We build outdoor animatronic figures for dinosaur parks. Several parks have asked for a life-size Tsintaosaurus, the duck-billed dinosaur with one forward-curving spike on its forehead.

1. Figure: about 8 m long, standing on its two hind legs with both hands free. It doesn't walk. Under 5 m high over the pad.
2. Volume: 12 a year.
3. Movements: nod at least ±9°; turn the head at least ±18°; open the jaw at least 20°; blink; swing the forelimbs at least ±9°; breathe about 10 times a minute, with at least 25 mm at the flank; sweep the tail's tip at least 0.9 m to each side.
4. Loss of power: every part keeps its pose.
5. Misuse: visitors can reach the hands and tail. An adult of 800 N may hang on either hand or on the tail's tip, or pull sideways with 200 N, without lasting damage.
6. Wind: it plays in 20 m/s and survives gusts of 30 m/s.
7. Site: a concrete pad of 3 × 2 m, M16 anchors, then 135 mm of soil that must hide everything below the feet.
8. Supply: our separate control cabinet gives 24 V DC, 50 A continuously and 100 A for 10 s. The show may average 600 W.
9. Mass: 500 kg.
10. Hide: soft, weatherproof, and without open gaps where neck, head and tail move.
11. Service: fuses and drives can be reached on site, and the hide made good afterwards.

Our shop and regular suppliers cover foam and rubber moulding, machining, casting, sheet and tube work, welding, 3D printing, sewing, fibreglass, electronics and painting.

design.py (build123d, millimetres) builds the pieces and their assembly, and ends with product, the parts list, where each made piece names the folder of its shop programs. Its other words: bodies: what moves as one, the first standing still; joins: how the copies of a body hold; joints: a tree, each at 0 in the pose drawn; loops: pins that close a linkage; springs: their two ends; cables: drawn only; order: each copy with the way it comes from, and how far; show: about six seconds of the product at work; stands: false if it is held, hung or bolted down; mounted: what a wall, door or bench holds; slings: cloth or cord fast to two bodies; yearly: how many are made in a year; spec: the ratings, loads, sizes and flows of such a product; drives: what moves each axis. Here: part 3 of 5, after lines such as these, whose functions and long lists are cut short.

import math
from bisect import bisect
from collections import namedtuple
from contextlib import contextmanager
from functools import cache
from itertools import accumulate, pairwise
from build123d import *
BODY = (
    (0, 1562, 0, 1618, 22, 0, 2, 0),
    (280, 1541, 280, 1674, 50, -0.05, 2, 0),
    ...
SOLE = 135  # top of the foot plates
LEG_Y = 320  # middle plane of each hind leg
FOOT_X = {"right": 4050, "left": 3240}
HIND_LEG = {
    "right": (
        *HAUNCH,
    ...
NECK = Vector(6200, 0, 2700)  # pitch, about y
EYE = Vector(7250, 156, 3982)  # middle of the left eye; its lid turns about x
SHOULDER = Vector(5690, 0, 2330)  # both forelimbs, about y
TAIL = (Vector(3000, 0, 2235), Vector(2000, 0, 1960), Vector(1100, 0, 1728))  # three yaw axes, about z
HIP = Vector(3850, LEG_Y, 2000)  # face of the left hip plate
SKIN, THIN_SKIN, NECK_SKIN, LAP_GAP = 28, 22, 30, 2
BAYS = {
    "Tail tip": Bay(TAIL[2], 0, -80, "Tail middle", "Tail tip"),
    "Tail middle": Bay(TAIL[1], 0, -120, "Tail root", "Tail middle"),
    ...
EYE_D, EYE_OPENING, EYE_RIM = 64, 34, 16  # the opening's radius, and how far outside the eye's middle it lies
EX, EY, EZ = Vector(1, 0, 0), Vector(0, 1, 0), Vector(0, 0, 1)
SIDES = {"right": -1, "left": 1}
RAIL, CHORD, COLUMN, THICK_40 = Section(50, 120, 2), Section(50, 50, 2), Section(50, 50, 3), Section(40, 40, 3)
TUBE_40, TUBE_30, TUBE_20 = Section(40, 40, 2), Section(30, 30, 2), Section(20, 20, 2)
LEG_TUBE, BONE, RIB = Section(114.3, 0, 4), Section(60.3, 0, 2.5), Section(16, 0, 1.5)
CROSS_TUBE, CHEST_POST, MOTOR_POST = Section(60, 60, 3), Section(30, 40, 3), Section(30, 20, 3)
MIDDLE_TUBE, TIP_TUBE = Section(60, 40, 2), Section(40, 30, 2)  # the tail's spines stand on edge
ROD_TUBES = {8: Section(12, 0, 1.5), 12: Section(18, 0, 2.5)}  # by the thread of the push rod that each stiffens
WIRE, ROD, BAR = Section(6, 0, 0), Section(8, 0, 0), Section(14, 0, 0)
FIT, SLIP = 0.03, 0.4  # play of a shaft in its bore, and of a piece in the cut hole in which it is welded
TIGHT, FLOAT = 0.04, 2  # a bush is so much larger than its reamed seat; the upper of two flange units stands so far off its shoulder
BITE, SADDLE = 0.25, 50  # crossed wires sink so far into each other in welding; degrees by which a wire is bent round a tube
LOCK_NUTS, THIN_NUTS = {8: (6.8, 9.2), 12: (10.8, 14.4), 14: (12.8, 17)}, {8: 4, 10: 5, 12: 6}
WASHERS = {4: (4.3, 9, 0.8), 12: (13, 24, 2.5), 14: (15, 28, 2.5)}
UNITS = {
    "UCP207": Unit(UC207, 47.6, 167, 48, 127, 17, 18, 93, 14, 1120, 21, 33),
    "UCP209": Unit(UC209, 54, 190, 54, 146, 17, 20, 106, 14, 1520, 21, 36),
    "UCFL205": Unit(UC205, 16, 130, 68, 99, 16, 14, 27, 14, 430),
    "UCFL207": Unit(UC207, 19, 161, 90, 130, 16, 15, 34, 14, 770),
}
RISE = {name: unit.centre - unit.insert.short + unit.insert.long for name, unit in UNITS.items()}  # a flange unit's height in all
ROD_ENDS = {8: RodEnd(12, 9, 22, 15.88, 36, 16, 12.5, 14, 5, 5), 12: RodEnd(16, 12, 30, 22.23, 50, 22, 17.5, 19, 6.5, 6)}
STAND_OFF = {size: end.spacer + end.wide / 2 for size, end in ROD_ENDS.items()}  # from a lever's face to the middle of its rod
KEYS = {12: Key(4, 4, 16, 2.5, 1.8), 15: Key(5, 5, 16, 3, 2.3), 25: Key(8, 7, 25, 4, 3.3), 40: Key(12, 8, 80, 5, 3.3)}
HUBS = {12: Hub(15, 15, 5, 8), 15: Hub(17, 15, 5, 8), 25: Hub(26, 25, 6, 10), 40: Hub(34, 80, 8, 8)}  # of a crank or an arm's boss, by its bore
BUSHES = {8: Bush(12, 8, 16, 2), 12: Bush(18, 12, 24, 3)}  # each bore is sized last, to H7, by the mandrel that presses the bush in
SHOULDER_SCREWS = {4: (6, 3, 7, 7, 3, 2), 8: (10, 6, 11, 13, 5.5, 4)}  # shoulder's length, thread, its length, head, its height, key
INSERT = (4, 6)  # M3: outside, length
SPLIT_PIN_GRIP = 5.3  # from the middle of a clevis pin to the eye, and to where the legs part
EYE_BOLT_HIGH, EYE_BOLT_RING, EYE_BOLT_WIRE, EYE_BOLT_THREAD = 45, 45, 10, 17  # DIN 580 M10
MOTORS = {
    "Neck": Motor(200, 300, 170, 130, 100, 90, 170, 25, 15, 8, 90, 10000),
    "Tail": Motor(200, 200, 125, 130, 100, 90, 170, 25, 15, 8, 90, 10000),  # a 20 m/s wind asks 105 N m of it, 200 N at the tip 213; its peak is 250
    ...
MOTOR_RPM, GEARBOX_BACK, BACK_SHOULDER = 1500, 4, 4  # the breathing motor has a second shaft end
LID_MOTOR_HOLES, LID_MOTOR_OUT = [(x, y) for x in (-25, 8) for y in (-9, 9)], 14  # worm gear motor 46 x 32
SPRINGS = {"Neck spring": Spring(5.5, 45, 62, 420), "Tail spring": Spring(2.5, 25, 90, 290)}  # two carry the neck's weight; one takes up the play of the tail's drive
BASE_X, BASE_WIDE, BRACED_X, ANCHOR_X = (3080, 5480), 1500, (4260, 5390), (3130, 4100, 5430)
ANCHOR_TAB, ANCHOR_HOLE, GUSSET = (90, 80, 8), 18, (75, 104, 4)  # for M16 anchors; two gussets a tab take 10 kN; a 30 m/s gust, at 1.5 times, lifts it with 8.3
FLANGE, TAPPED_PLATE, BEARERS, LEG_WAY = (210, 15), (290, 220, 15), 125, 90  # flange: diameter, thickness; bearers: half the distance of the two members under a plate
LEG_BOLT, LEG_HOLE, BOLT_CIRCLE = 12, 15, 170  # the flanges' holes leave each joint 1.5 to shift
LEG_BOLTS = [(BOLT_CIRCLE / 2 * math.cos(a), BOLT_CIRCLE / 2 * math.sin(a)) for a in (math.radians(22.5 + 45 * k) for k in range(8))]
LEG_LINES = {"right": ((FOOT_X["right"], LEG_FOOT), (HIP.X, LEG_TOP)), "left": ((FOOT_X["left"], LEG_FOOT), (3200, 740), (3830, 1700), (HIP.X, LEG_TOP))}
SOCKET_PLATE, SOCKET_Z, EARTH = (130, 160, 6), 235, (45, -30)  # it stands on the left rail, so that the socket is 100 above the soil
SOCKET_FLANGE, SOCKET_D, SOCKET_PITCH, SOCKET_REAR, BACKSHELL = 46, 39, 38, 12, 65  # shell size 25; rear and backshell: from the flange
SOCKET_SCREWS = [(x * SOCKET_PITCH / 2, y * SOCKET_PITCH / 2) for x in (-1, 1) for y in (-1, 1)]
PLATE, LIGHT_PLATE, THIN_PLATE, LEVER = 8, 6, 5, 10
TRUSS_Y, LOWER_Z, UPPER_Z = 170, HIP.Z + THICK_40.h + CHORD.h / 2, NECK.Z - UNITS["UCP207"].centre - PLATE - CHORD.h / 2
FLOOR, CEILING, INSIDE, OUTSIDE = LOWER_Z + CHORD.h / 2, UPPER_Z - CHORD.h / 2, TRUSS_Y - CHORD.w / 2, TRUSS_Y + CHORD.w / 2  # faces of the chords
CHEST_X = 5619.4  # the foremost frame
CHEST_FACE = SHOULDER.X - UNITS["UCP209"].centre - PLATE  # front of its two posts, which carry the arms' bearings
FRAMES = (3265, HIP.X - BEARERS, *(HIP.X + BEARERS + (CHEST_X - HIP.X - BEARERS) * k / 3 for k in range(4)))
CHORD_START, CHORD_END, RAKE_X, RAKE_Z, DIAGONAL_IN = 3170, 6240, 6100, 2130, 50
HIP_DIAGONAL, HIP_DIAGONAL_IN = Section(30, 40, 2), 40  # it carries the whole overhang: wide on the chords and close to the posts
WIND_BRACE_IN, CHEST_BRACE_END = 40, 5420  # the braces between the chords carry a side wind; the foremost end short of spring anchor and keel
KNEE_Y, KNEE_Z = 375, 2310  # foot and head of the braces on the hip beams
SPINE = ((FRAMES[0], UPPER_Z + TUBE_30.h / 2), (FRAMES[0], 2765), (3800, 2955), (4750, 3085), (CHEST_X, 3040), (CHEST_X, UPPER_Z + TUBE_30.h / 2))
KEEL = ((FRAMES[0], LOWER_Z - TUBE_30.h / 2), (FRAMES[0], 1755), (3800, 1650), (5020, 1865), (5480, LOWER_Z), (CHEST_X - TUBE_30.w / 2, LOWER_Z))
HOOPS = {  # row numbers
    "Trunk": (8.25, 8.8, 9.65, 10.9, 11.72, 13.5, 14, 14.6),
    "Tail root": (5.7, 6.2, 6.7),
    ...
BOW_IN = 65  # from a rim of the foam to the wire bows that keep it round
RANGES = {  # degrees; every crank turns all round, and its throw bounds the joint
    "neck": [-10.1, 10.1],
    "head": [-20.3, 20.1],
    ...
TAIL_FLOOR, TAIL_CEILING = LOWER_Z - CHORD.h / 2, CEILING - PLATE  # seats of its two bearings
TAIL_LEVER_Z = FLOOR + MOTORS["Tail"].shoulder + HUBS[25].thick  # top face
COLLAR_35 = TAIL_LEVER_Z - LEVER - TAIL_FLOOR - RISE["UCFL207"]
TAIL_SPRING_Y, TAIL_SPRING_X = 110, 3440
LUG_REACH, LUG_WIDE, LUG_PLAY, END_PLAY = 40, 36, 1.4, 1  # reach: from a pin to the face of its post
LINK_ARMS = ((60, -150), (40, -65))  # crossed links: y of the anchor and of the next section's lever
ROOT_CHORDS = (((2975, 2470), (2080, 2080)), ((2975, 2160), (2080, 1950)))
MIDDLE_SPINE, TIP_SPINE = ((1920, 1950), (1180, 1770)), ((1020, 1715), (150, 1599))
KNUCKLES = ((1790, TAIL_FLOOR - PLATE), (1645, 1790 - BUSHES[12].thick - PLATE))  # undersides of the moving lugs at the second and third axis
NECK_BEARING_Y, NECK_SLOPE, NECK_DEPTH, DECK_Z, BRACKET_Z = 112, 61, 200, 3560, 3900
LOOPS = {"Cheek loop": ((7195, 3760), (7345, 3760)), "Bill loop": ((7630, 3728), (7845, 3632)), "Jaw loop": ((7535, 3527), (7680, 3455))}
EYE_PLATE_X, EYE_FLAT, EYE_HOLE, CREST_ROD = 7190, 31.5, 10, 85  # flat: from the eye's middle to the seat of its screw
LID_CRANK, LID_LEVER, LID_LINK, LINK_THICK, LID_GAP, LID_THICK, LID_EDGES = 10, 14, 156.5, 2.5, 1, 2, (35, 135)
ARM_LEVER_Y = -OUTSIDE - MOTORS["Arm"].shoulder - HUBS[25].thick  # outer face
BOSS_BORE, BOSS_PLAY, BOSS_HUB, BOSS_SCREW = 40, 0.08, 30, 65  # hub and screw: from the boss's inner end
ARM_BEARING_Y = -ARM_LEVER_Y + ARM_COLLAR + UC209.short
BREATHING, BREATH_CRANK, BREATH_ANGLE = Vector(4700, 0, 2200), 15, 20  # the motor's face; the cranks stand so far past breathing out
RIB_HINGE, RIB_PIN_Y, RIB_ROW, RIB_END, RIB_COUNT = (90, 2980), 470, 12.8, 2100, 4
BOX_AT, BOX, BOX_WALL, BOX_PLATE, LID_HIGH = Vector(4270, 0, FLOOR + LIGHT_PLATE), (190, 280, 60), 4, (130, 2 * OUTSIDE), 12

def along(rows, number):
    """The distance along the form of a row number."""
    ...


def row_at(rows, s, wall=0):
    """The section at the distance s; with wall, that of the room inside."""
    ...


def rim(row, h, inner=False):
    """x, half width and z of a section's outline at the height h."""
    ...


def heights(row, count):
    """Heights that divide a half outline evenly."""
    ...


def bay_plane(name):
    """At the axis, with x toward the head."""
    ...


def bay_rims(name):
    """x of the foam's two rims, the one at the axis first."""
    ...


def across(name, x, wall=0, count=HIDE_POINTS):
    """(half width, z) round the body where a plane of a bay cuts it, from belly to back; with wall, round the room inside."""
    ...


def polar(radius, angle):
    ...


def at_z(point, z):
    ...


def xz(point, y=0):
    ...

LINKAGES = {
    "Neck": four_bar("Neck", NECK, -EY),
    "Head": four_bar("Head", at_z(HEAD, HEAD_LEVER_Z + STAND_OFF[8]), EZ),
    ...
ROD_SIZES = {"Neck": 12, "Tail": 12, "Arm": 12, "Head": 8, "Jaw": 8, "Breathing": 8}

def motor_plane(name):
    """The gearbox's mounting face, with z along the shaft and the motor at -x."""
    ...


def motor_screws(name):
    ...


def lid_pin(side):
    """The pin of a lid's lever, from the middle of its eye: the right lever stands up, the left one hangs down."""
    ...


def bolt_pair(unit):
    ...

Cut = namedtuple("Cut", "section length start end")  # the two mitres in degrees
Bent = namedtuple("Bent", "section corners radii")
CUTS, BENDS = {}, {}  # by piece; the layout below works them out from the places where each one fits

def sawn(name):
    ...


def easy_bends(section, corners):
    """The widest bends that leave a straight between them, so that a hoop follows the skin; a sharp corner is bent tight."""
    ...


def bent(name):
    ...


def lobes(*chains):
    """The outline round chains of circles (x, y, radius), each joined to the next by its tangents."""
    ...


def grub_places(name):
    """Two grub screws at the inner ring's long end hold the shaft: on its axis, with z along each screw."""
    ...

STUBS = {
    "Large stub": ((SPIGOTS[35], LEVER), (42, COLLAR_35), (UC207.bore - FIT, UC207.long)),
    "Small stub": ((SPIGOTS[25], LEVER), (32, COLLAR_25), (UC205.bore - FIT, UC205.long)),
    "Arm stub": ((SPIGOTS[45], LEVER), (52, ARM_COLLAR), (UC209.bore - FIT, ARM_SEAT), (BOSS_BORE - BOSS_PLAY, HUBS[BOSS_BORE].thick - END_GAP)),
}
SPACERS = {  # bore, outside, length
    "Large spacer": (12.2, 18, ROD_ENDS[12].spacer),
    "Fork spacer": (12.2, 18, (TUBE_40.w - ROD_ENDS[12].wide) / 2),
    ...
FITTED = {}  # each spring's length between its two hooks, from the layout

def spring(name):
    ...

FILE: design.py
def make_neck_spring():
    return spring("Neck spring")


def make_tail_spring():
    return spring("Tail spring")


LID_PLAY = 0.3  # on its sleeve, across and along
LID_HUB_X = EYE_PLATE_X + THIN_PLATE + WASHERS[4][2] + LID_PLAY / 2 - EYE.X
LID_LEVER_X = EYE_PLATE_X + LID_MOTOR_OUT + SHOULDER_SCREWS[4][0] - EYE.X

def eyelid(side):
    """A shell over the top of the eye. Its hub turns on the brass sleeve that carries the eye; its lever has a glued brass insert."""
    inner, pin = EYE_D / 2 + LID_GAP, lid_pin(side)
    with BuildPart() as piece:
        with BuildSketch(Plane.XY.rotated((LID_EDGES[0] if side == "left" else 180 - LID_EDGES[1], 0, 0))):
            Circle(inner + LID_THICK)
            Polygon((0, 0), polar(80, 14), (0, 80), polar(80, 176), align=None, mode=Mode.INTERSECT)
            Polygon((LID_LEVER_X + 1, 2), (LID_LEVER_X + 1, 10.5), polar(inner + LID_THICK - 0.3, 122), (-10, 2), align=None)  # a buttress toward the hub
            Circle(inner, mode=Mode.SUBTRACT)
        revolve(axis=Axis.X, revolution_arc=LID_EDGES[1] - LID_EDGES[0])
        with BuildSketch(Plane.YZ.offset(LID_HUB_X)):
            Circle(5)
        extrude(amount=SPACERS["Lid sleeve"][2] - LID_PLAY)
        with BuildSketch(Plane.YZ.offset(LID_LEVER_X)):
            add(lobes([(0, 0, 5), (pin.Y, pin.Z, 4)]))
        extrude(amount=-inner - LID_LEVER_X)
        with Locations(Location((LID_HUB_X, 0, 0), (0, -90, 0))):
            Hole((SPACERS["Lid sleeve"][1] + LID_PLAY) / 2, -LID_HUB_X)
        with Locations(Location(pin + EX * LID_LEVER_X, (0, -90, 0))):
            Hole(INSERT[0] / 2 + 0.05, SHOULDER_SCREWS[4][2] + 0.6)
    return piece.part


def make_right_eyelid():
    return eyelid("right")


def make_left_eyelid():
    return eyelid("left")


# ---------------------------------------------------------------- tubes and wires
def make_base_side():
    return sawn("Base side")


def make_base_end():
    return sawn("Base end")


def make_base_bearer():
    return sawn("Base bearer")


def make_base_brace():
    return sawn("Base brace")


def make_base_half_brace():
    return sawn("Base half brace")


def make_right_leg_tube():
    return sawn("Right leg tube")


def make_right_leg_hoop_a():
    return bent("Right leg hoop A")


def make_right_leg_hoop_b():
    return bent("Right leg hoop B")


def make_right_leg_hoop_c():
    return bent("Right leg hoop C")


def make_left_ankle_tube():
    return sawn("Left ankle tube")


def make_left_shin_tube():
    return sawn("Left shin tube")


def make_left_thigh_tube():
    return sawn("Left thigh tube")


def make_left_leg_hoop_a():
    return bent("Left leg hoop A")


def make_left_leg_hoop_b():
    return bent("Left leg hoop B")


def make_left_leg_hoop_c():
    return bent("Left leg hoop C")


def make_hip_beam():
    return sawn("Hip beam")


def make_lower_chord():
    return sawn("Lower chord")


def make_cross_member():
    return sawn("Cross member")


def make_post():
    return sawn("Post")


def make_chest_post():
    return sawn("Chest post")


def make_neck_motor_post():
    return sawn("Neck motor post")


def make_upper_chord():
    return sawn("Upper chord")


def make_rear_diagonal():
    return sawn("Rear diagonal")


def make_hip_diagonal():
    return sawn("Hip diagonal")


def make_diagonal():
    return sawn("Diagonal")


def make_wind_brace():
    return sawn("Wind brace")


def make_chest_wind_brace():
    return sawn("Chest wind brace")


def make_raking_strut():
    return sawn("Raking strut")


def make_hip_brace():
    return sawn("Hip brace")


def make_hip_tie():
    return sawn("Hip tie")


def make_spine():
    return bent("Spine")


def make_keel():
    return bent("Keel")


def make_spine_post_a():
    return sawn("Spine post A")


def make_spine_post_b():
    return sawn("Spine post B")


def make_spine_post_c():
    return sawn("Spine post C")


def make_keel_post_a():
    return sawn("Keel post A")


def make_keel_post_b():
    return sawn("Keel post B")


def make_trunk_hoop_a():
    return bent("Trunk hoop A")


def make_back_stringer_right():
    return bent("Back stringer right")


def make_trunk_hoop_b():
    return bent("Trunk hoop B")


def make_trunk_hoop_c():
    return bent("Trunk hoop C")


def make_trunk_hoop_d():
    return bent("Trunk hoop D")


def make_belly_stringer_right():
    return bent("Belly stringer right")


def make_trunk_hoop_e():
    return bent("Trunk hoop E")


def make_trunk_hoop_f():
    return bent("Trunk hoop F")


def make_trunk_hoop_g():
    return bent("Trunk hoop G")


def make_trunk_hoop_h():
    return bent("Trunk hoop H")


def make_back_stringer_left():
    return bent("Back stringer left")


def make_belly_stringer_left():
    return bent("Belly stringer left")


def make_tail_column():
    return sawn("Tail column")


def make_tail_upper_chord():
    return sawn("Tail upper chord")


def make_tail_lower_chord():
    return sawn("Tail lower chord")


def make_tail_root_post():
    return sawn("Tail root post")


def make_tail_long_lace():
    return sawn("Tail long lace")


def make_tail_short_lace():
    return sawn("Tail short lace")


def make_tail_root_hoop_a():
    return bent("Tail root hoop A")


def make_tail_root_stringer_right():
    return bent("Tail root stringer right")


def make_tail_root_hoop_b():
    return bent("Tail root hoop B")


def make_tail_root_hoop_c():
    return bent("Tail root hoop C")


def make_tail_root_stringer_left():
    return bent("Tail root stringer left")


def make_tail_middle_front_post():
    return sawn("Tail middle front post")


def make_tail_middle_spine():
    return sawn("Tail middle spine")


def make_tail_middle_rear_post():
    return sawn("Tail middle rear post")


def make_tail_middle_hoop_a():
    return bent("Tail middle hoop A")


def make_tail_middle_stringer():
    return sawn("Tail middle stringer")


def make_tail_middle_hoop_b():
    return bent("Tail middle hoop B")


def make_tail_tip_post():
    return sawn("Tail tip post")


def make_tail_tip_spine():
    return sawn("Tail tip spine")


def make_tail_tip_hoop_a():
    return bent("Tail tip hoop A")


def make_tail_tip_stringer():
    return sawn("Tail tip stringer")


def make_tail_tip_hoop_b():
    return bent("Tail tip hoop B")


def make_first_tail_link_tube():
    return sawn("First tail link tube")


def make_second_tail_link_tube():
    return sawn("Second tail link tube")


def make_tail_rod_tube():
    return sawn("Tail rod tube")


def make_rib():
    return bent("Rib")


def make_rib_stringer():
    return sawn("Rib stringer")


def make_breathing_rod_tube():
    return sawn("Breathing rod tube")


def make_arm_cross_tube():
    return sawn("Arm cross tube")


def make_neck_hub():
    return sawn("Neck hub")


def make_neck_foot():
    return sawn("Neck foot")


def make_neck_lower_chord():
    return sawn("Neck lower chord")


def make_neck_upper_chord():
    return sawn("Neck upper chord")


def make_neck_lace():
    return sawn("Neck lace")


def make_head_post():
    return sawn("Head post")


def make_neck_hoop_a():
    return bent("Neck hoop A")


def make_neck_stringer_right():
    return bent("Neck stringer right")


def make_neck_hoop_b():
    return bent("Neck hoop B")


def make_neck_hoop_c():
    return bent("Neck hoop C")


def make_neck_hoop_d():
    return bent("Neck hoop D")


def make_neck_stringer_left():
    return bent("Neck stringer left")


def make_head_column():
    return sawn("Head column")


def make_skull_beam():
    return sawn("Skull beam")


def make_nose_tube():
    return sawn("Nose tube")


def make_eye_post():
    return sawn("Eye post")


def make_crest_rod():
    return bent("Crest rod")


def make_trunk_upper_bow():
    return bent("Trunk upper bow")


def make_trunk_lower_bow():
    return bent("Trunk lower bow")


def make_tail_root_upper_bow():
    return bent("Tail root upper bow")


def make_tail_root_lower_bow():
    return bent("Tail root lower bow")


def make_neck_upper_bow():
    return bent("Neck upper bow")


def make_neck_lower_bow():
    return bent("Neck lower bow")


def make_skull_hoop():
    return bent("Skull hoop")


def make_cheek_loop():
    return bent("Cheek loop")


def make_bill_loop():
    return bent("Bill loop")


def make_jaw_loop():
    return bent("Jaw loop")


def make_right_arm_bone():
    return bent("Right arm bone")


def make_right_arm_hoop_a():
    return bent("Right arm hoop A")


def make_right_arm_hoop_b():
    return bent("Right arm hoop B")


def make_right_arm_hoop_c():
    return bent("Right arm hoop C")


def make_left_arm_bone():
    return bent("Left arm bone")


def make_left_arm_hoop_a():
    return bent("Left arm hoop A")


def make_left_arm_hoop_b():
    return bent("Left arm hoop B")


def make_left_arm_hoop_c():
    return bent("Left arm hoop C")


# ---------------------------------------------------------------- the layout, in the order of assembly
# Every screw in a tapped hole goes in with medium-strength threadlocker, which the joins leave out
# The bolts through the rod ends are tightened to 35 N m (M12) and 12 N m (M8), so that they clamp ball and spacer
# The end bolts of the arms are tightened to 35 N m too
PLACES, BODIES, JOINS, ORDER, JOINTS, LOOP_PINS, HOOKED, SLINGS = {}, {"frame": []}, [], [], [], [], [], []
BENCH = [("frame", ORDER)]  # the body and the group that are being built
HELD = {}  # hoops and loops by the skin that is glued to them
DETOURS = {  # the rest of the way out, for what is threaded in between the members of the frame
    "Trunk hoop B-1": [(0, 0, 45), (0, -450, 0)],
    "Trunk hoop H-1": [(0, -30, 0), (0, 0, -25), (800, 0, 0)],
    "Trunk hoop B-2": [(-30, 0, 0), (0, 450, 0)],
    "Trunk hoop H-2": [(0, 30, 0), (0, 0, -25), (800, 0, 0)],
    "Tail middle hoop B-1": [(45, 0, 0), (0, -150, 0)],
    "@first tail link": [(-1468, -308, 0)],
    "@second tail link": [(-1490, -174, 0)],
    "@tail rod": [(-1462, 334, 0)],
    "Breathing gearmotor-1": [(0, -5, 105), (1500, 0, 0)],
    "Small spacer-1": [(0, 0, -60), (0, 550, 0)],
    "Bolt M8x30-1": [(0, 45, 0), (-1500, 0, 0)],
    "Arm gearmotor-1": [(0, 70, 0), (1000, 0, 0)],
    "@junction box": [(10, 0, 0), (0, 750, 0)],
    "Lead plug-7": [(0, 0, -150), (0, 700, 0)],
    "Main plug-1": [(30, 0, 30), (0, 600, 0)],
    "Breathing crank-2": [(0, 0, -55), (0, 600, 0)],
    "Neck upper bow-1": [(400, 0, 0)],
    "@neck": [(900, 0, 300)],
    "@right tension bolt": [(0, 0, 100), (700, 0, 0)],
    "@left tension bolt": [(0, 0, 100), (700, 0, 0)],
    "Key 12x8x80-1": [(0, -150, 0)],
    "Key 12x8x80-2": [(0, 150, 0)],
}


def xyz(vector):
    return [round(value, 4) + 0 for value in Vector(vector)]


def at(origin, z=EZ, x=None):
    return Location(Plane(origin, x_dir=x, z_dir=z))


def copy_of(name, place, body=None):
    PLACES.setdefault(name, []).append(place)
    copy = f"{name}-{len(PLACES[name])}"
    BODIES.setdefault(body or BENCH[-1][0], []).append(copy)
    return copy


def step(copies, way, travel):
    way, steps = Vector(way).normalized(), BENCH[-1][1]
    how = {"path": [xyz(way * travel), *map(list, DETOURS[copies[0]])]} if copies[0] in DETOURS else {"from": xyz(way), "travel": travel}
    steps.append({"put": copies, **(how if steps else {})})


def put(name, place, way=None, onto=(), how="weld", travel=60, body=None):
    """One copy, which comes from way (or along its own z) and is joined to the copies under onto."""
    copy = copy_of(name, place, body)
    step([copy], way or Plane(place).z_dir, travel)
    JOINS.extend([copy, other, how] for other in onto)
    return copy


def put_all(name, places, travel, body=None):
    step([copy_of(name, place, body) for place in places], Plane(places[0]).z_dir, travel)


@contextmanager
def aside(name, way, travel, body=None):
    """A group that is built on the bench, then fitted."""
    BENCH.append((body or BENCH[-1][0], []))
    yield
    steps = BENCH.pop()[1]
    BENCH[-1][1].append({"group": name, "steps": steps})
    step(["@" + name], way, travel)


def hinge(name, on, where, axis):
    JOINTS.append({"name": name, "type": "hinge", "on": on, "moves": name, "at": xyz(where), "axis": xyz(axis), **({"range": RANGES[name]} if name in RANGES else {})})


def strut(name, section, a, b, normal, way, onto=(), faces=(None, None), travel=60):
    """A sawn tube from a to b in the plane across normal; faces: the normals of its two cuts."""
    plane = Plane(a, x_dir=b - a, z_dir=normal)
    mitres = [round(math.degrees(math.atan(-n.dot(plane.y_dir) / n.dot(plane.x_dir))), 3) if n else 0 for n in faces]
    if (mitres[0] or mitres[1]) < 0:
        plane, mitres = Plane(a, x_dir=b - a, z_dir=-normal), [-m for m in mitres]
    CUTS.setdefault(name, Cut(section, round((b - a).length, 3), *mitres))
    return put(name, Location(plane), way, onto, travel=travel)


def mitre(a, b, c):
    return (b - a).normalized() + (c - b).normalized()


def wire(name, section, corners, radii, place, way, onto, travel=60):
    """A bent piece through corners in its own coordinates; without radii, its bends are as wide as they can be."""
    BENDS.setdefault(name, Bent(section, corners, radii or easy_bends(section, corners)))
    return put(name, place, way, onto, travel=travel)


def wire_through(name, section, points, radius, way, onto, travel=60):
    return wire(name, section, [p - points[0] for p in points], [radius] * (len(points) - 2), Pos(points[0]), way, onto, travel)


def crossing(row, line):
    """How far up a section a member of the frame crosses it, and the sine of their angle; line: the member's points (x, z)."""
    low, up = Vector(*row[:2]), Vector(row[2] - row[0], row[3] - row[1]).normalized()
    for a, b in pairwise(Vector(*p) - low for p in line):
        before, after = up.cross(a).Z, up.cross(b).Z
        if before * after < 0:
            return (a + (b - a) * (before / (before - after))).dot(up), abs(before - after) / (b - a).length


def wall_line(row, count, least=0):
    """Corners (up the section, half width) of a polygon whose rounded bends follow the section."""
    fine = [Vector(math.dist(row[:2], row[2:4]) * (h + 1) / 2, rim(row, h)[1]) for h in heights(row, 24 * count)]
    fine = [p for p in fine if p.Y >= least]
    points = [fine[round(k * (len(fine) - 1) / count)] for k in range(count + 1)]
    points = [Vector(points[0].X, least), *(b + (b - (a + c) / 2) / 4 for a, b, c in zip(points, points[1:], points[2:])), Vector(points[-1].X, least)]
    return [Vector(round(p.X), p.Y if p.Y == least else round(p.Y)) for p in points]


Hoop = namedtuple("Hoop", "name corners radii planes onto")


def hoop(name, rows, number, wall, count, tube, lower, upper=None, y=0, past=8):
    """Two D-shaped half hoops inside the skin. Their legs lap a tube in the middle plane, or two: (line, copy)."""
    row = row_at(rows, along(rows, number), wall + WIRE.w / 2)
    leg, up = ((tube.h or tube.w) + WIRE.w - BITE * (not tube.h)) / 2, Vector(row[2] - row[0], 0, row[3] - row[1])
    middle, slant = crossing(row, lower[0])
    ends = (middle + past, crossing(row, upper[0])[0] - past) if upper else (middle - 4, middle + 4)
    first, last = (Vector(round(end) if past else end, leg) for end in ends)
    foot, saddle = [], []
    if not tube.h:  # on a round tube one leg ends in a saddle
        saddle = [round(leg / slant**2 + 0.05, 1)]
        back = saddle[0] * math.tan(math.radians(SADDLE / 2))
        first = Vector(middle + back, leg)
        foot = [first + polar(back + 2 * WIRE.w, -SADDLE)]
        last = Vector(round(foot[0].X + 4), leg)
    corners = [first, *wall_line(row, count, leg), last]
    planes = {side: Plane((row[0], y, row[1]), x_dir=up, z_dir=up.cross(EY * way)) for side, way in SIDES.items()}
    return Hoop(name, foot + corners, saddle + easy_bends(WIRE, corners), planes, [lower[1], upper[1]] if upper else [lower[1]])


def hoops(name, *how):
    return [hoop(f"{name} hoop {letter}", BODY, number, *how) for letter, number in zip("ABCD", HOOPS[name])]


def stringer_line(rings, edge, side):
    """The corners of a wire that touches the inside of each hoop on the same straight, and bends just past it."""
    straights = [[ring.planes[side].from_local_coords(p) for p in ring.corners[edge + 1 : edge + 3]] for ring in rings]
    touch = [(a + b) / 2 for a, b in straights]
    for _ in range(5):
        corners = [touch[0] + (touch[0] - touch[1]).normalized() * 20]
        for k, (a, b) in enumerate(straights):
            ahead = (touch[max(k, 1)] - corners[-1]).normalized()
            inward = (b - a).cross(ahead).normalized()
            touch[k] = (a + b) / 2 + inward * math.copysign(WIRE.w - BITE, -inward.Y * SIDES[side])
            corners += [touch[k] + ahead * 20] * (k > 0)
    return corners


def cage(skin, rings, *stringers):
    """Hoops and stringers of one section; a stringer is (name, the first hoop that it crosses, which straight of each)."""
    for side, way in SIDES.items():
        wires = []
        for k, ring in enumerate(rings):
            copy = wire(ring.name, WIRE, ring.corners, ring.radii, Location(ring.planes[side]), EY * way, ring.onto + wires, 20)
            HELD.setdefault((skin, side), []).append(copy)
            for name, first, edge in stringers:
                if first == k and len(points := stringer_line(rings[k:], edge, side)) == 2:
                    wires.append(strut(name, WIRE, *points, (points[1] - points[0]).cross(EZ), -EY * way, [copy], travel=10))
                elif first == k:
                    wires.append(wire_through(f"{name} {side}", WIRE, points, 30, -EY * way, [copy], 10))


def loop(name, skin, rows, numbers, tube, onto):
    """Two wire bows that butt on the sides of a member and follow the skin along it."""
    a, b = (Vector(*p) for p in LOOPS[name])
    sections = [row_at(rows, s, (SKIN if skin == "Head" else THIN_SKIN) + WIRE.w / 2) for s in range(*(int(along(rows, number)) for number in numbers))]
    corners = []
    for share in (0, 0.5, 1):
        p = a + (b - a) * share
        row = min(sections, key=lambda r: abs(Vector(r[2] - r[0], r[3] - r[1]).cross(p - Vector(*r[:2])).Z))
        corners.append(Vector((b - a).length * share, round(rim(row, 2 * (p.Y - row[1]) / (row[3] - row[1]) - 1)[1])))
    corners = [Vector(0, tube / 2), *corners, Vector((b - a).length, tube / 2)]
    for side, way in SIDES.items():
        ahead = xz(tuple(b - a))
        HELD.setdefault((skin, side), []).append(wire(name, WIRE, corners, None, at(xz(tuple(a)), ahead.cross(EY * way), ahead), EY * way, [onto], 20))


def rim_bows(skin, bay, wall, upper, lower):
    """Two bows just inside the foam's rim. The ends of one lie on members of the frame, those of the other under them: (line, height, y of the ends, copies)."""
    plane, (near, far), inward = bay_plane(bay), bay_rims(bay), math.copysign(BOW_IN, BAYS[bay].length)
    x = near - inward if BAYS[bay].near == skin else far + inward
    for part, way, (member, high, half, onto) in (("upper", 1, upper), ("lower", -1, lower)):
        rear, front = (plane.to_local_coords(xz(p)) for p in sorted(member))
        ahead = (front - rear).normalized()
        foot = rear.Z + ((x - rear.X) * ahead.Z + way * (high + WIRE.w) / 2) / ahead.X
        line = [Vector(p.Y, (p.Z - foot) * way) for p in across(bay, x, wall + WIRE.w / 2, 120)[::way] if (p.Z - foot) * way > 0]
        run = [0, *accumulate((b - a).length for a, b in pairwise(line))]
        points = [line[bisect(run, run[-1] * k / 4.5) - 1] for k in range(5)]
        points += [Vector(-points[-1].X, points[-1].Y)]
        side = [Vector(half, 0), Vector(round(line[0].X), 0), *(Vector(*map(round, b + (b - (a + c) / 2) / 4)) for a, b, c in zip(points, points[1:], points[2:]))]
        place = at(plane.from_local_coords((x, 0, foot)), plane.x_dir * way, EY)
        copy = wire(f"{skin} {part} bow", WIRE, [*side, *(Vector(-p.X, p.Y) for p in side[::-1])], None, place, EZ * way, onto, 20)
        for hand in SIDES:
            HELD[skin, hand].append(copy)


def rib_corners():
    """(y, z) of a breathing rib: over its hinge bar, then down the inside of the flank."""
    row = row_at(BODY, along(BODY, RIB_ROW), SKIN + RIB.w / 2)
    flank_line, top = [Vector(p.Y, p.X + round(row[1])) for p in wall_line(row, 14)[::-1]], RIB_HINGE[1] + (BAR.w + RIB.w) / 2 + 0.05
    shoulder = rim(row, 2 * (top - row[1]) / (row[3] - row[1]) - 1)[1]
    return [Vector(RIB_HINGE[0] - 20, top), Vector(round(shoulder), top), *(p for p in flank_line if RIB_END < p.Y < top - 70)]


def rib_stringers():
    """(y, z) of a breathing panel's stringers: inside every other straight of its ribs, and inside the last."""
    straights = list(pairwise(rib_corners()))
    return [(a + b) / 2 + (b - a).normalized().cross(EZ) * (RIB.w + 0.05) for a, b in [*straights[1:-1:2], straights[-1]]]


def axle(name, place, onto):
    """A stub axle in its plate. Gives its copy, and the shoulder for its bearing."""
    return put(name, place, onto=[onto], travel=20), place * Pos(0, 0, STUBS[name][1][1])


def bearing(kind, stub, host, base=None, off=0):
    """A housed bearing, pushed up to a stub's shoulder or so far off it; base: the way to a pillow block's foot. Gives its place."""
    (copy, shoulder), unit = stub, UNITS[kind]
    out = Plane(shoulder).z_dir
    if base:
        place = at(shoulder.position + out * unit.insert.short + base * unit.centre, -base, base.cross(-out))
    else:
        place = shoulder * Pos(0, 0, RISE[kind] + off) * Rot(180, 0, 0)
    turning = next(body for body in BODIES if copy in BODIES[body])
    parts = [copy_of(f"{kind} housing", place, host), copy_of(f"{kind} outer ring", place, host), copy_of(f"{kind} inner ring", place, turning)]
    grubs = [copy_of(f"{kind} grub screw", place * grub * Pos(0, 0, (unit.insert.bore - FIT) / 2 + unit.insert.grub - 1), turning) for grub in grub_places(kind)]
    step(parts + grubs, out, 230 if copy.startswith("Arm") else 50)
    return place


def bolt_down(kind, place, thickness, body=None):
    """Bolts from behind the plate, washers and lock nuts on the housing."""
    unit = UNITS[kind]
    spots, under = [place * Pos(*p, 0) for p in bolt_pair(kind)], WASHERS[unit.bolt][2]
    length = 5 * math.ceil((thickness + unit.foot + under + LOCK_NUTS[unit.bolt][1] + 2) / 5)
    put_all(f"Bolt M{unit.bolt}x{length}", [spot * Pos(0, 0, -thickness) * Rot(180, 0, 0) for spot in spots], length + 2, body)
    put_all(f"Washer M{unit.bolt}", [spot * Pos(0, 0, unit.foot) for spot in spots], 28, body)
    put_all(f"Lock nut M{unit.bolt}", [spot * Pos(0, 0, unit.foot + under) for spot in spots], 25, body)


def lay_key(place, bore, body):
    seat = KEYS[bore]
    put(f"Key {seat.wide}x{seat.high}x{seat.long}", place * Pos(bore / 2 - seat.sunk, 0, seat.long / 2) * Rot(0, 90, 0), travel=10, body=body)


def lock_hub(place, bore, body):
    seat, hub = KEYS[bore], HUBS[bore]
    z = BOSS_SCREW if body == "arms" else hub.thick / 2
    put(f"Set screw M{hub.screw}x{hub.screw_long}", place * Pos(bore / 2 - seat.sunk + seat.high + hub.screw_long, 0, z) * Rot(0, 90, 0), travel=14, body=body)


def drive(name, host, thickness, towards_pin):
    """A gearmotor on its plate, with key, crank and set screw; the head's stands on the deck, held from behind."""
    motor, plane, body = MOTORS[name], motor_plane(name), f"{name.lower()} crank"
    shaft, behind = at(plane.origin, plane.z_dir, -towards_pin), name == "Head"
    step([copy_of(f"{name} gearmotor", Location(plane), host), copy_of(f"{name} motor shaft", shaft, body)], EX if name == "Neck" else plane.z_dir * (1 if behind else -1), 300 if name == "Neck" else 40)
    length = {8: 20, 6: 16, 5: 16}[motor.screw]
    seat = Pos(0, 0, -motor.high - thickness) * Rot(180, 0, 0) if behind else Pos(0, 0, thickness)
    put_all(f"Bolt M{motor.screw}x{length}", [Location(plane) * Pos(*p, 0) * seat for p in motor_screws(name)], length + 2, host)
    for end in [Pos(0, 0, motor.shoulder)] + [Pos(0, 0, -motor.high - BACK_SHOULDER) * Rot(0, 180, 0)] * (name == "Breathing"):
        lay_key(shaft * end, motor.shaft, body)
        put(f"{name} crank", shaft * end, travel=HUBS[motor.shaft].thick + 4, body=body)
        lock_hub(shaft * end, motor.shaft, body)
    hinge(body, host, plane.origin, plane.z_dir)


def push_rod(name, size, out, a, b, bodies, plates, spacer=None):
    """Threaded rod between two rod ends, from a to b. Each ball is bolted on a spacer, on the side out of its lever;
    plates: each lever's thickness, or 0 for a tapped crank. The long rods of tail and breathing are stiffened by a tube between two nuts."""
    end, ahead, fork = ROD_ENDS[size], (b - a).normalized(), spacer == "Fork spacer"
    spacers = [usual := "Large spacer" if size == 12 else "Small spacer", spacer or usual]
    spacer_at = lambda k: at((a, b)[k] - out * (end.wide / 2 + SPACERS[spacers[k]][2]), out)
    for k in range(2 - fork):
        put(spacers[k], spacer_at(k), travel=5, body=bodies[k])
    length = 2 * round(((b - a).length - 2 * end.reach + 2 * end.tapped - 6) / 2)
    with aside(name, EX if fork else out, 100 if fork else 25, name):
        put(f"Threaded rod M{size}x{length}", at((a + b) / 2 + ahead * length / 2, ahead))
        if "tail" in name or "breathing" in name:
            half = round((b - a).length / 2 - end.reach - 3.5 * THIN_NUTS[size])
            strut("Breathing rod tube" if "breathing" in name else f"{name.capitalize()} tube", ROD_TUBES[size], (a + b) / 2 - ahead * half, (a + b) / 2 + ahead * half, out, ahead, travel=length)
            for way in (-ahead, ahead):
                put(f"Thin nut M{size}", at((a + b) / 2 + way * half, way, out.cross(way)), travel=50)
        for ball, way, body in zip((a, b), (-ahead, ahead), bodies):
            place = at(ball, way, out.cross(way))
            put(f"Thin nut M{size}", place * Pos(0, 0, -end.reach - THIN_NUTS[size]), travel=30)
            step([copy_of(f"Rod end M{size}", place), copy_of(f"Rod end ball M{size}", place, body)], way, 25)
    for place in (spacer_at(1), at(b + out * end.wide / 2, out)) if fork else ():
        put(spacer, place, EZ, travel=40, body=bodies[1])
    for k, (ball, thickness) in enumerate(zip((a, b), plates)):
        stack = end.wide / 2 + SPACERS[spacers[k]][2] + thickness
        head = stack if fork and k else end.wide / 2
        length = 5 * math.ceil((head + stack + LOCK_NUTS[size][1] + 2) / 5) if thickness else {8: 30, 12: 40}[size]
        put(f"Bolt M{size}x{length}", at(ball + out * head, out), travel=length + 2, body=bodies[k])
        if thickness:
            put(f"Lock nut M{size}", at(ball - out * stack, -out), travel=22, body=bodies[k])
    hinge(name, bodies[0], a, out)
    LOOP_PINS.append({"between": [name, bodies[1]], "at": xyz(b), "axis": xyz(out)})


def crank_drive(name, host, rocker, motor_plate, lever, spacer=None):
    link = LINKAGES[name]
    drive(name, host, motor_plate, link.crank_pin - link.centre)
    push_rod(f"{name.lower()} rod", ROD_SIZES[name], link.axis, link.crank_pin, link.pin, (f"{name.lower()} crank", rocker), (0, lever), spacer)


def clevis(place, length, grip, body):
    """A pin with washer and split pin; place: under its head."""
    put(f"Clevis pin 12x{length}", place, travel=length + 2, body=body)
    put("Pin washer", place * Pos(0, 0, -grip) * Rot(180, 0, 0), travel=16, body=body)
    put("Split pin", place * Pos(0, SPLIT_PIN_GRIP, 5.5 - length) * Rot(-90, 0, 0), travel=25, body=body)


def eye_bolt(place):
    """Screwed into a tapped plate and locked from behind."""
    put("Eye bolt", place, travel=20)
    put("Thin nut M10", place * Pos(0, 0, -LEVER) * Rot(180, 0, 0), travel=10)


def hook(name, a, b, bodies):
    """An extension spring from the ring of one eye bolt to that of another."""
    way, rim_at = (b - a).normalized(), (EYE_BOLT_RING - SPRINGS[name].wire) / 2 - EYE_BOLT_WIRE - 0.1
    FITTED[name] = round((b - a).length - 2 * rim_at, 1)
    a, b = a + way * rim_at, b - way * rim_at
    HOOKED.append({"copy": put(name, at(a, way, EY), EZ, travel=50, body=bodies[0]), "from": [bodies[0], xyz(a)], "to": [bodies[1], xyz(b)]})


def height_on(line, x):
    """A member's z at x, and its upward normal."""
    (x0, z0), (x1, z1) = next(pair for pair in pairwise(line) if pair[0][0] < x < pair[1][0])
    return z0 + (z1 - z0) * (x - x0) / (x1 - x0), Vector(z0 - z1, 0, x1 - x0).normalized()


def screw_socket(name, face, travel):
    put(name, face, travel=travel)
    put_all("Cap screw M3x8", [face * Pos(*p, 3) for p in SOCKET_SCREWS], 25)


def lay_base():
    """All steel is MIG welded in a jig, then primed."""
    edge, z, brace_z = (BASE_WIDE - RAIL.w) / 2, RAIL.h / 2, RAIL.h - TUBE_30.h / 2 - 4
    sides, inner, front = [], edge - RAIL.w / 2, BASE_X[1] - TUBE_30.w
    end = strut("Base end", TUBE_30, Vector(front, -inner, brace_z), Vector(front, inner, brace_z), EZ, EZ)
    for y in (-edge, edge):
        sides.append(strut("Base side", RAIL, Vector(BASE_X[0], y, z), Vector(BASE_X[1], y, z), EZ, EZ, [end], travel=130))
        for x, way in zip(BASE_X, (-1, 1)):
            put("Base cap", at((x, y, z), EX * way, EY), onto=sides[-1:])
    for side, way in SIDES.items():
        bearers = [strut("Base bearer", RAIL, Vector(x, -inner, z), Vector(x, inner, z), EZ, EZ, sides, travel=130) for x in (FOOT_X[side] - BEARERS, FOOT_X[side] + BEARERS)]
        put("Tapped plate", Pos(FOOT_X[side], way * LEG_Y, RAIL.h), EZ, bearers)
        for x in ANCHOR_X:
            tab = put("Anchor tab", Pos(x, way * (BASE_WIDE + ANCHOR_TAB[1]) / 2, 0), EY * way, [sides[way > 0]])
            for beside in (-1, 1):
                foot = Vector(x + beside * (ANCHOR_TAB[0] / 2 - 2 * GUSSET[2]) - way * GUSSET[2] / 2, way * BASE_WIDE / 2, ANCHOR_TAB[2])
                put("Anchor gusset", at(foot, EX * way, EY * way), EY * way, [tab, sides[way > 0]])
    a, b = Vector(BRACED_X[0], -inner, brace_z), Vector(BRACED_X[1], inner, brace_z)
    brace, across = strut("Base brace", TUBE_20, a, b, EZ, EZ, sides, (EY, EY)), EZ.cross(b - a).normalized()
    for corner, rail in ((Vector(a.X, b.Y, brace_z), sides[1]), (Vector(b.X, a.Y, brace_z), sides[0])):
        way = (corner - (a + b) / 2).normalized()
        strut("Base half brace", TUBE_20, corner, (a + b) / 2 + way * (TUBE_20.w / 2 / abs(way.dot(across))), EZ, EZ, [rail, brace], (EY, across))
    put("Socket plate", SOCKET, EZ, sides[1:])
    screw_socket("Socket", SOCKET * Pos(0, 0, SOCKET_PLATE[2]), BACKSHELL + 5)
    put("Earth lug", EARTH_BOLT, travel=10)
    put("Bolt M6x8", EARTH_BOLT * Pos(0, 0, 1), travel=12)


def leg_bolts(face):
    for spot in (face * Pos(*p, 0) for p in LEG_BOLTS):
        put(f"Washer M{LEG_BOLT}", spot, travel=10)
        put(f"Bolt M{LEG_BOLT}x30", spot * Pos(0, 0, WASHERS[LEG_BOLT][2]), travel=35)


def lay_leg(side):
    """Its tubes are tacked to the flanges while these are bolted to base and truss, and each joint is match-marked.
    On site the foot's bolts stay loose until tapered bars have drawn the hip into line."""
    line, y, title = LEG_LINES[side], SIDES[side] * LEG_Y, side.capitalize()
    points, tubes = [xz(p, y) for p in line], []
    faces = [EZ, *(mitre(*three) for three in zip(points, points[1:], points[2:])), EZ]
    with aside(f"{side} leg", EZ, 100):
        last = put("Leg flange", Pos(line[0][0], y, SOLE))
        for k, name in enumerate(["Right leg tube"] if side == "right" else ["Left ankle tube", "Left shin tube", "Left thigh tube"]):
            last = strut(name, LEG_TUBE, points[k], points[k + 1], EY, EZ, [last], faces[k : k + 2])
            tubes.append(last)
        put("Leg flange", Pos(points[-1]), EZ, [last])
        shin = tubes[len(tubes) // 2]
        cage(f"{side} leg", [hoop(f"{title} leg hoop {letter}", HIND_LEG[side], number, SKIN, 5, LEG_TUBE, (line, tube), y=y) for letter, number, tube in zip("ABC", HOOPS["leg"], (shin, shin, tubes[0]))])
    leg_bolts(Pos(points[0]))

def lay_truss():
    """The trunk's frame with all its plates, and the hoops that are welded to it."""
    beam_z, half = HIP.Z + THICK_40.h / 2, LEG_Y + TAPPED_PLATE[1] / 2
    beam = lambda x, onto: strut("Hip beam", THICK_40, Vector(x, -half, beam_z), Vector(x, half, beam_z), EZ, -EZ, onto)
    cross = lambda x, z, chords: strut("Cross member", TUBE_30, Vector(x, -INSIDE, z), Vector(x, INSIDE, z), EZ, EZ, list(chords.values()))
    beams = [beam(FRAMES[1], [])]
    lower = {way: strut("Lower chord", CHORD, Vector(CHORD_START, way * TRUSS_Y, LOWER_Z), Vector(CHEST_X + TUBE_30.w / 2, way * TRUSS_Y, LOWER_Z), EZ, EZ, beams) for way in (-1, 1)}
    beams.append(beam(FRAMES[2], list(lower.values())))
    floor = {x: cross(x, LOWER_Z, lower) for x in (FRAMES[0], *FRAMES[3:], BREATHING.X + LIGHT_PLATE / 2)}
    posts, upper = {}, {}
    for way in (-1, 1):
        y, out = way * TRUSS_Y, EY * way
        put("Tapped plate", Pos(HIP.X, way * LEG_Y, HIP.Z - TAPPED_PLATE[2]), -EZ, beams)
        for x in FRAMES[:-1]:
            posts[x, way] = strut("Post", TUBE_30, Vector(x, y, FLOOR), Vector(x, y, CEILING), EY, EZ, [lower[way]])
        foot = Vector(CHEST_FACE - CHEST_POST.w / 2, y + way * (CHORD.w - CHEST_POST.h) / 2, FLOOR)  # flush outside, clear of the neck's motor
        posts[CHEST_X, way] = strut("Chest post", CHEST_POST, foot, at_z(foot, CEILING), EY, EZ, [lower[way]])
        upper[way] = strut("Upper chord", CHORD, Vector(CHORD_START, y, UPPER_Z), Vector(CHORD_END, y, UPPER_Z), EZ, EZ, [posts[x, way] for x in FRAMES])
        for k, (rear, front) in enumerate(pairwise(FRAMES)):
            tube, inset = (HIP_DIAGONAL, HIP_DIAGONAL_IN) if k == 1 else (TUBE_30, DIAGONAL_IN)
            high, low = (front - inset, rear + inset) if k == 0 else (rear + inset, front - inset)
            strut(("Rear diagonal", "Hip diagonal", "Diagonal")[min(k, 2)], tube, Vector(low, y, FLOOR), Vector(high, y, CEILING), EY, out, [lower[way], upper[way]], (EZ, EZ))
        strut("Raking strut", TUBE_30, Vector(CHEST_FACE, y, RAKE_Z), Vector(RAKE_X, y, CEILING), EY, out, [posts[CHEST_X, way], upper[way]], (EX, EZ))
        for x, under in zip(FRAMES[1:3], beams):
            strut("Hip brace", TUBE_30, Vector(x, way * KNEE_Y, HIP.Z + THICK_40.h), Vector(x, y + way * TUBE_30.w / 2, KNEE_Z), EX, out, [under, posts[x, way]], (EZ, EY))
        put("Bearing shelf", at((NECK.X, way * NECK_BEARING_Y, UPPER_Z + CHORD.h / 2 + PLATE * (way < 0)), EZ * way, EX), EZ, [upper[way]])
        put("Arm bearing plate", at((CHEST_FACE, way * ARM_BEARING_Y, SHOULDER.Z), EX, EZ * way), EX, [posts[CHEST_X, way]])
    for x in FRAMES[1:3]:
        strut("Hip tie", TUBE_30, Vector(x, TUBE_30.w / 2 - TRUSS_Y, KNEE_Z), Vector(x, TRUSS_Y - TUBE_30.w / 2, KNEE_Z), EZ, EX, [posts[x, -1], posts[x, 1]])
    roof = {x: cross(x, UPPER_Z, upper) for x in (*FRAMES, RAKE_X - 30)}
    for bay, z, chords, way in ((2, UPPER_Z, upper, 1), (3, UPPER_Z, upper, -1), (4, UPPER_Z, upper, 1), (4, LOWER_Z, lower, -1)):
        rear, front = FRAMES[bay] + WIND_BRACE_IN, min(FRAMES[bay + 1] - WIND_BRACE_IN, CHEST_BRACE_END)
        strut("Chest wind brace" if bay == 4 else "Wind brace", TUBE_20, Vector(rear, way * INSIDE, z), Vector(front, -way * INSIDE, z), EZ, EZ, list(chords.values()), (EY, EY))
    seats = [put("Tail bearing plate", Pos(TAIL[0].X, 0, z), -EZ, list(chords.values())) for z, chords in ((TAIL_FLOOR - PLATE, lower), (TAIL_CEILING, upper))]
    put("Tail motor plate", Pos(motor_plane("Tail").origin), -EY, [lower[-1]])
    put("Spring tab", Pos(TAIL_SPRING_X, TAIL_SPRING_Y, FLOOR), EZ, [lower[1]])
    put("Box plate", Pos(at_z(BOX_AT, FLOOR)), EZ, list(lower.values()))
    neck_plate = put("Neck motor plate", at(motor_plane("Neck").origin, -EY, EX), -EY, [floor[CHEST_X], roof[CHEST_X]])
    foot = Vector(CHEST_X - (TUBE_30.w + MOTOR_POST.w) / 2, motor_plane("Neck").origin.Y - PLATE, LOWER_Z - TUBE_30.h / 2)  # behind plate and cross members, clear of the motor
    strut("Neck motor post", MOTOR_POST, foot, at_z(foot, UPPER_Z + TUBE_30.h / 2), EY, -EX, [neck_plate, floor[CHEST_X], roof[CHEST_X]])
    put("Arm motor plate", at(motor_plane("Arm").origin, -EY, EX), -EY, [upper[-1]])
    put("Breathing motor plate", at(BREATHING, EX, EY), EZ, [floor[BREATHING.X + LIGHT_PLATE / 2]])
    put("Spring anchor", ANCHOR * Pos(0, 0, -LEVER), EZ, list(upper.values()))
    spine = wire_through("Spine", TUBE_20, [xz(p) for p in SPINE], 60, EZ, [roof[FRAMES[0]], roof[CHEST_X]])
    keel = wire_through("Keel", TUBE_20, [xz(p) for p in KEEL], 60, -EZ, [floor[FRAMES[0]], floor[CHEST_X]])
    for letter, x, way in zip("ABC", FRAMES[2:5], (0, 1, -1)):
        z, normal = height_on(SPINE, x)
        post = strut(f"Spine post {letter}", TUBE_20, Vector(x, 0, UPPER_Z + TUBE_30.h / 2), Vector(x, 0, z - TUBE_20.h / 2 / normal.Z), EY, EY, [roof[x], spine], (EZ, normal))
        if way:
            put("Rib bracket", at((x + way * TUBE_20.w / 2, 0, RIB_HINGE[1]), EX * way, EY), onto=[post])
    for letter, x, top, above in (("A", FRAMES[2], HIP.Z, beams[1]), ("B", FRAMES[4], LOWER_Z - TUBE_30.h / 2, floor[FRAMES[4]])):
        z, normal = height_on(KEEL, x)
        strut(f"Keel post {letter}", TUBE_20, Vector(x, 0, top), Vector(x, 0, z + TUBE_20.h / 2 / normal.Z), EY, EY, [above, keel], (EZ, normal))
    level = lambda z: ((0, z), (CHEST_X, z))
    rings = [hoop("Trunk hoop A", BODY, HOOPS["Trunk"][0], SKIN, 10, TUBE_20, (level(TAIL_FLOOR - PLATE), seats[0]), (level(CEILING), seats[1]), past=0)]
    rings += [hoop(f"Trunk hoop {letter}", BODY, number, SKIN, 10, TUBE_20, (KEEL, keel), (SPINE, spine)) for letter, number in zip("BCDEFGH", HOOPS["Trunk"][1:])]
    cage("Trunk", rings, ("Back stringer", 0, 8), ("Belly stringer", 3, 1))
    rake = ((CHEST_FACE, RAKE_Z), (RAKE_X, CEILING))
    rim_bows("Trunk", "Neck", SKIN, (level(UPPER_Z), CHORD.h, INSIDE, list(upper.values())), (rake, TUBE_30.h, TRUSS_Y - TUBE_30.w / 2 + 2, ["Raking strut-1", "Raking strut-2"]))


def fork(axis, post, level, lower_lug="Fork lug"):
    """Two lugs on a post, with room between them for the next section's lug and its bush."""
    put(lower_lug, Pos(at_z(axis, level - BUSHES[12].thick - PLATE)), -EX, [post])
    put("Fork lug", Pos(at_z(axis, level + LEVER + LUG_PLAY)), -EX, [post])


def knuckles(axis, post, levels, lever_lug):
    places = [Pos(at_z(axis, level)) * Rot(0, 0, 180) for level in levels]
    return [(put(name, place, EX, [post]), place) for name, place in zip(("Hinge lug", lever_lug), places)]


def bushed(lugs):
    for lug_copy, place in lugs:
        put("Bush 12", place * Rot(180, 0, 0), onto=[lug_copy], how="press", travel=15)


def tail_post(name, x, levels, top=0):
    return strut(name, THICK_40, Vector(x, 0, levels[0] - 18), Vector(x, 0, top or levels[1] + 26), EY, -EX)


def lay_tail():
    reach, grip = LUG_REACH + THICK_40.w / 2, 2 * PLATE + BUSHES[12].thick + LEVER + LUG_PLAY
    top = TAIL_CEILING - RISE["UCFL207"] - FLOAT - COLLAR_35
    anchor = at_z(TAIL[0] + EY * LINK_ARMS[0][0], TAIL_FLOOR - PLATE - STAND_OFF[12])
    with aside("tail root", -EX, 200, "tail root"):
        lever = put("Tail lever", Pos(at_z(TAIL[0], TAIL_LEVER_Z - LEVER)))
        column = strut("Tail column", COLUMN, at_z(TAIL[0], TAIL_LEVER_Z), at_z(TAIL[0], top - LEVER), EY, EZ, [lever])
        cap = put("Large stub plate", Pos(at_z(TAIL[0], top - LEVER)), EZ, [column])
        stubs = [axle("Large stub", at(at_z(TAIL[0], z), way, EX), onto) for z, way, onto in ((TAIL_LEVER_Z - LEVER, -EZ, lever), (top, EZ, cap))]
        upper, lower = (strut(name, TUBE_40, xz(line[0]), xz(line[1]), EY, -EX, [column], (EX, EX)) for name, line in zip(("Tail upper chord", "Tail lower chord"), ROOT_CHORDS))
        post = tail_post("Tail root post", TAIL[1].X + reach, KNUCKLES[0], ROOT_CHORDS[0][1][1] + 30)
        JOINS.extend([post, chord, "weld"] for chord in (upper, lower))
        for name, xs in (("Tail long lace", (2900, 2620)), ("Tail short lace", (2400, 2560))):
            (z0, n0), (z1, n1) = (height_on(line[::-1], x) for line, x in zip(ROOT_CHORDS[::-1], xs))
            strut(name, TUBE_20, Vector(xs[0], 0, z0 + TUBE_40.h / 2 / n0.Z), Vector(xs[1], 0, z1 - TUBE_40.h / 2 / n1.Z), EY, EY, [upper, lower], (n0, n1))
        fork(TAIL[1], post, KNUCKLES[0][0], "Anchor lug")
        fork(TAIL[1], post, KNUCKLES[0][1])
        cage("Tail root", hoops("Tail root", SKIN, 7, TUBE_40, (ROOT_CHORDS[1], lower), (ROOT_CHORDS[0], upper)), ("Tail root stringer", 0, 3))
        rim_bows("Tail root", "Tail root", SKIN, *((line, TUBE_40.h, WIRE.w, [chord]) for line, chord in zip(ROOT_CHORDS, (upper, lower))))
        eye_bolt(at(at_z(TAIL[0], TAIL_LEVER_Z) + EY * TAIL_SPRING_Y, EZ, EX))
        places = [bearing("UCFL207", stub, "frame", off=off) for stub, off in zip(stubs, (0, FLOAT))]
    for place in places:
        bolt_down("UCFL207", place, PLATE)
    with aside("tail middle", -EX, 60, "tail middle"):
        front = tail_post("Tail middle front post", TAIL[1].X - reach, (KNUCKLES[0][0] + 8, KNUCKLES[0][1]))
        spine = strut("Tail middle spine", MIDDLE_TUBE, *map(xz, MIDDLE_SPINE), EY, -EX, [front], (EX, EX))
        rear = tail_post("Tail middle rear post", TAIL[2].X + reach, KNUCKLES[1])
        JOINS.append([rear, spine, "weld"])
        for level in KNUCKLES[1]:
            fork(TAIL[2], rear, level)
        lugs = knuckles(TAIL[1], front, KNUCKLES[0], "Middle lever lug")
        cage("Tail middle", hoops("Tail middle", THIN_SKIN, 5, MIDDLE_TUBE, (MIDDLE_SPINE, spine)), ("Tail middle stringer", 0, 2))
        bushed(lugs)
    for level in KNUCKLES[0]:
        clevis(Pos(at_z(TAIL[1], level + LEVER + LUG_PLAY + PLATE)) * Rot(0, 0, 90), 40, grip, "tail root")
    with aside("tail tip", -EX, 60, "tail tip"):
        front = tail_post("Tail tip post", TAIL[2].X - reach, (KNUCKLES[1][0] + 8, KNUCKLES[1][1] - 6))
        spine = strut("Tail tip spine", TIP_TUBE, *map(xz, TIP_SPINE), EY, -EX, [front], (EX, None))
        lugs = knuckles(TAIL[2], front, KNUCKLES[1], "Tip lever lug")
        cage("Tail tip", hoops("Tail tip", THIN_SKIN, 3, TIP_TUBE, (TIP_SPINE, spine)), ("Tail tip stringer", 0, 1))
        bushed(lugs)
    for level in KNUCKLES[1]:
        clevis(Pos(at_z(TAIL[2], level + LEVER + LUG_PLAY + PLATE)) * Rot(0, 0, 90), 40, grip, "tail middle")
    hinge("tail root", "frame", TAIL[0], EZ)
    for k, (link, on, before, section) in enumerate((("first tail link", "frame", "tail root", "tail middle"), ("second tail link", "tail root", "tail middle", "tail tip"))):
        (a, b), z = LINK_ARMS[k], KNUCKLES[k][1] - STAND_OFF[12]
        hinge(section, before, TAIL[k + 1], EZ)
        push_rod(link, 12, -EZ, at_z(TAIL[k] + EY * a, z), at_z(TAIL[k + 1] + EY * b, z), (on, section), (PLATE, LEVER))
    crank_drive("Tail", "frame", "tail root", PLATE, LEVER)
    tab = Vector(TAIL_SPRING_X, TAIL_SPRING_Y, FLOOR + LEVER)
    eye_bolt(at(tab, EZ, EX))
    hook("Tail spring", tab + EZ * RING_RISE, at_z(TAIL[0], TAIL_LEVER_Z + RING_RISE) + EY * TAIL_SPRING_Y, ("frame", "tail root"))


def lay_breathing():
    """Two rib panels push the flanks out by 30."""
    corners, motor, x0 = rib_corners(), MOTORS["Breathing"], FRAMES[3] + TUBE_20.w / 2 + LIGHT_PLATE
    reach = HUBS[motor.shaft].thick + STAND_OFF[8]
    planes = {"left": BREATHING.X + motor.shoulder + reach, "right": BREATHING.X - motor.high - BACK_SHOULDER - reach}
    outs = {side: EX * way for side, way in SIDES.items()}
    ribs_x = {side: planes[side] - SIDES[side] * (STAND_OFF[8] - RIB.w / 2 - 0.05) for side in SIDES}
    stations = [ribs_x["right"] + (ribs_x["left"] - ribs_x["right"]) * k for k in range(RIB_COUNT)]
    for side, way in SIDES.items():
        body, y, z = f"{side} ribs", way * RIB_HINGE[0], RIB_HINGE[1]
        ends = [at((x, y, z), EX * inward) for x, inward in ((x0, 1), (FRAMES[4] + FRAMES[3] - x0, -1))]
        for k, end in enumerate(ends):
            put("Bush 8", end, onto=[f"Rib bracket-{k + 1}"], how="press", travel=12)
        with aside(body, -EZ, 30, body):
            bar = put("Rib bar", ends[0] * Pos(0, 0, BUSHES[8].thick + END_PLAY))
            own = [p - corners[0] for p in corners]
            ribs = [wire("Rib", RIB, own, None, at((x, way * corners[0].X, corners[0].Y), EX * way, EY * way), EZ, [bar], 20) for x in stations]
            *upper, lowest = ([Vector(x, way * p.X, p.Y) for x in (stations[0] - 20, stations[-1] + 20)] for p in rib_stringers())
            for line in upper:
                strut("Rib stringer", RIB, *line, EZ, -EY * way, ribs, travel=20)
            pin = Vector(planes[side], way * RIB_PIN_Y, BREATHING.Z)
            rod_lug = put("Rib lug", at(pin - outs[side] * (STAND_OFF[8] + THIN_PLATE), outs[side], EY * way), -outs[side], [ribs[side == "left"]], travel=20)
            strut("Rib stringer", RIB, *lowest, EZ, EX, [*ribs, rod_lug], travel=400)
        for end in ends:
            put("Shoulder screw 8", end * Pos(0, 0, BUSHES[8].thick + END_PLAY) * Rot(180, 0, 0), travel=25, body=body)
        hinge(body, "frame", ends[0].position, EX * way)
    throw = Vector(0, *tuple(polar(BREATH_CRANK, 180 + BREATH_ANGLE))[:2])
    drive("Breathing", "frame", LIGHT_PLATE, throw)
    for side, way in SIDES.items():
        centre = Vector(planes[side], 0, BREATHING.Z)
        push_rod(f"{side} breathing rod", 8, outs[side], centre + throw * way, centre + EY * way * RIB_PIN_Y, ("breathing crank", f"{side} ribs"), (0, THIN_PLATE))


def lay_arm_shaft():
    inner = -ARM_LEVER_Y - LEVER
    with aside("arm shaft", -EY, 980, "arms"):
        tube = strut("Arm cross tube", CROSS_TUBE, SHOULDER - EY * inner, SHOULDER + EY * inner, EZ, EZ)
        plates = [put(name, at(SHOULDER + EY * way * inner, EY * way, EX), onto=[tube]) for name, way in (("Arm lever", -1), ("Arm stub plate", 1))]
        stubs = [axle("Arm stub", at(SHOULDER - EY * way * ARM_LEVER_Y, EY * way, -ARM_DOWN), onto) for way, onto in zip((-1, 1), plates)]
        right = bearing("UCP209", stubs[0], "frame", -EX)
    for place in (right, bearing("UCP209", stubs[1], "frame", -EX)):
        bolt_down("UCP209", place, PLATE)
    hinge("arms", "frame", SHOULDER, -EY)
    crank_drive("Arm", "frame", "arms", PLATE, LEVER)
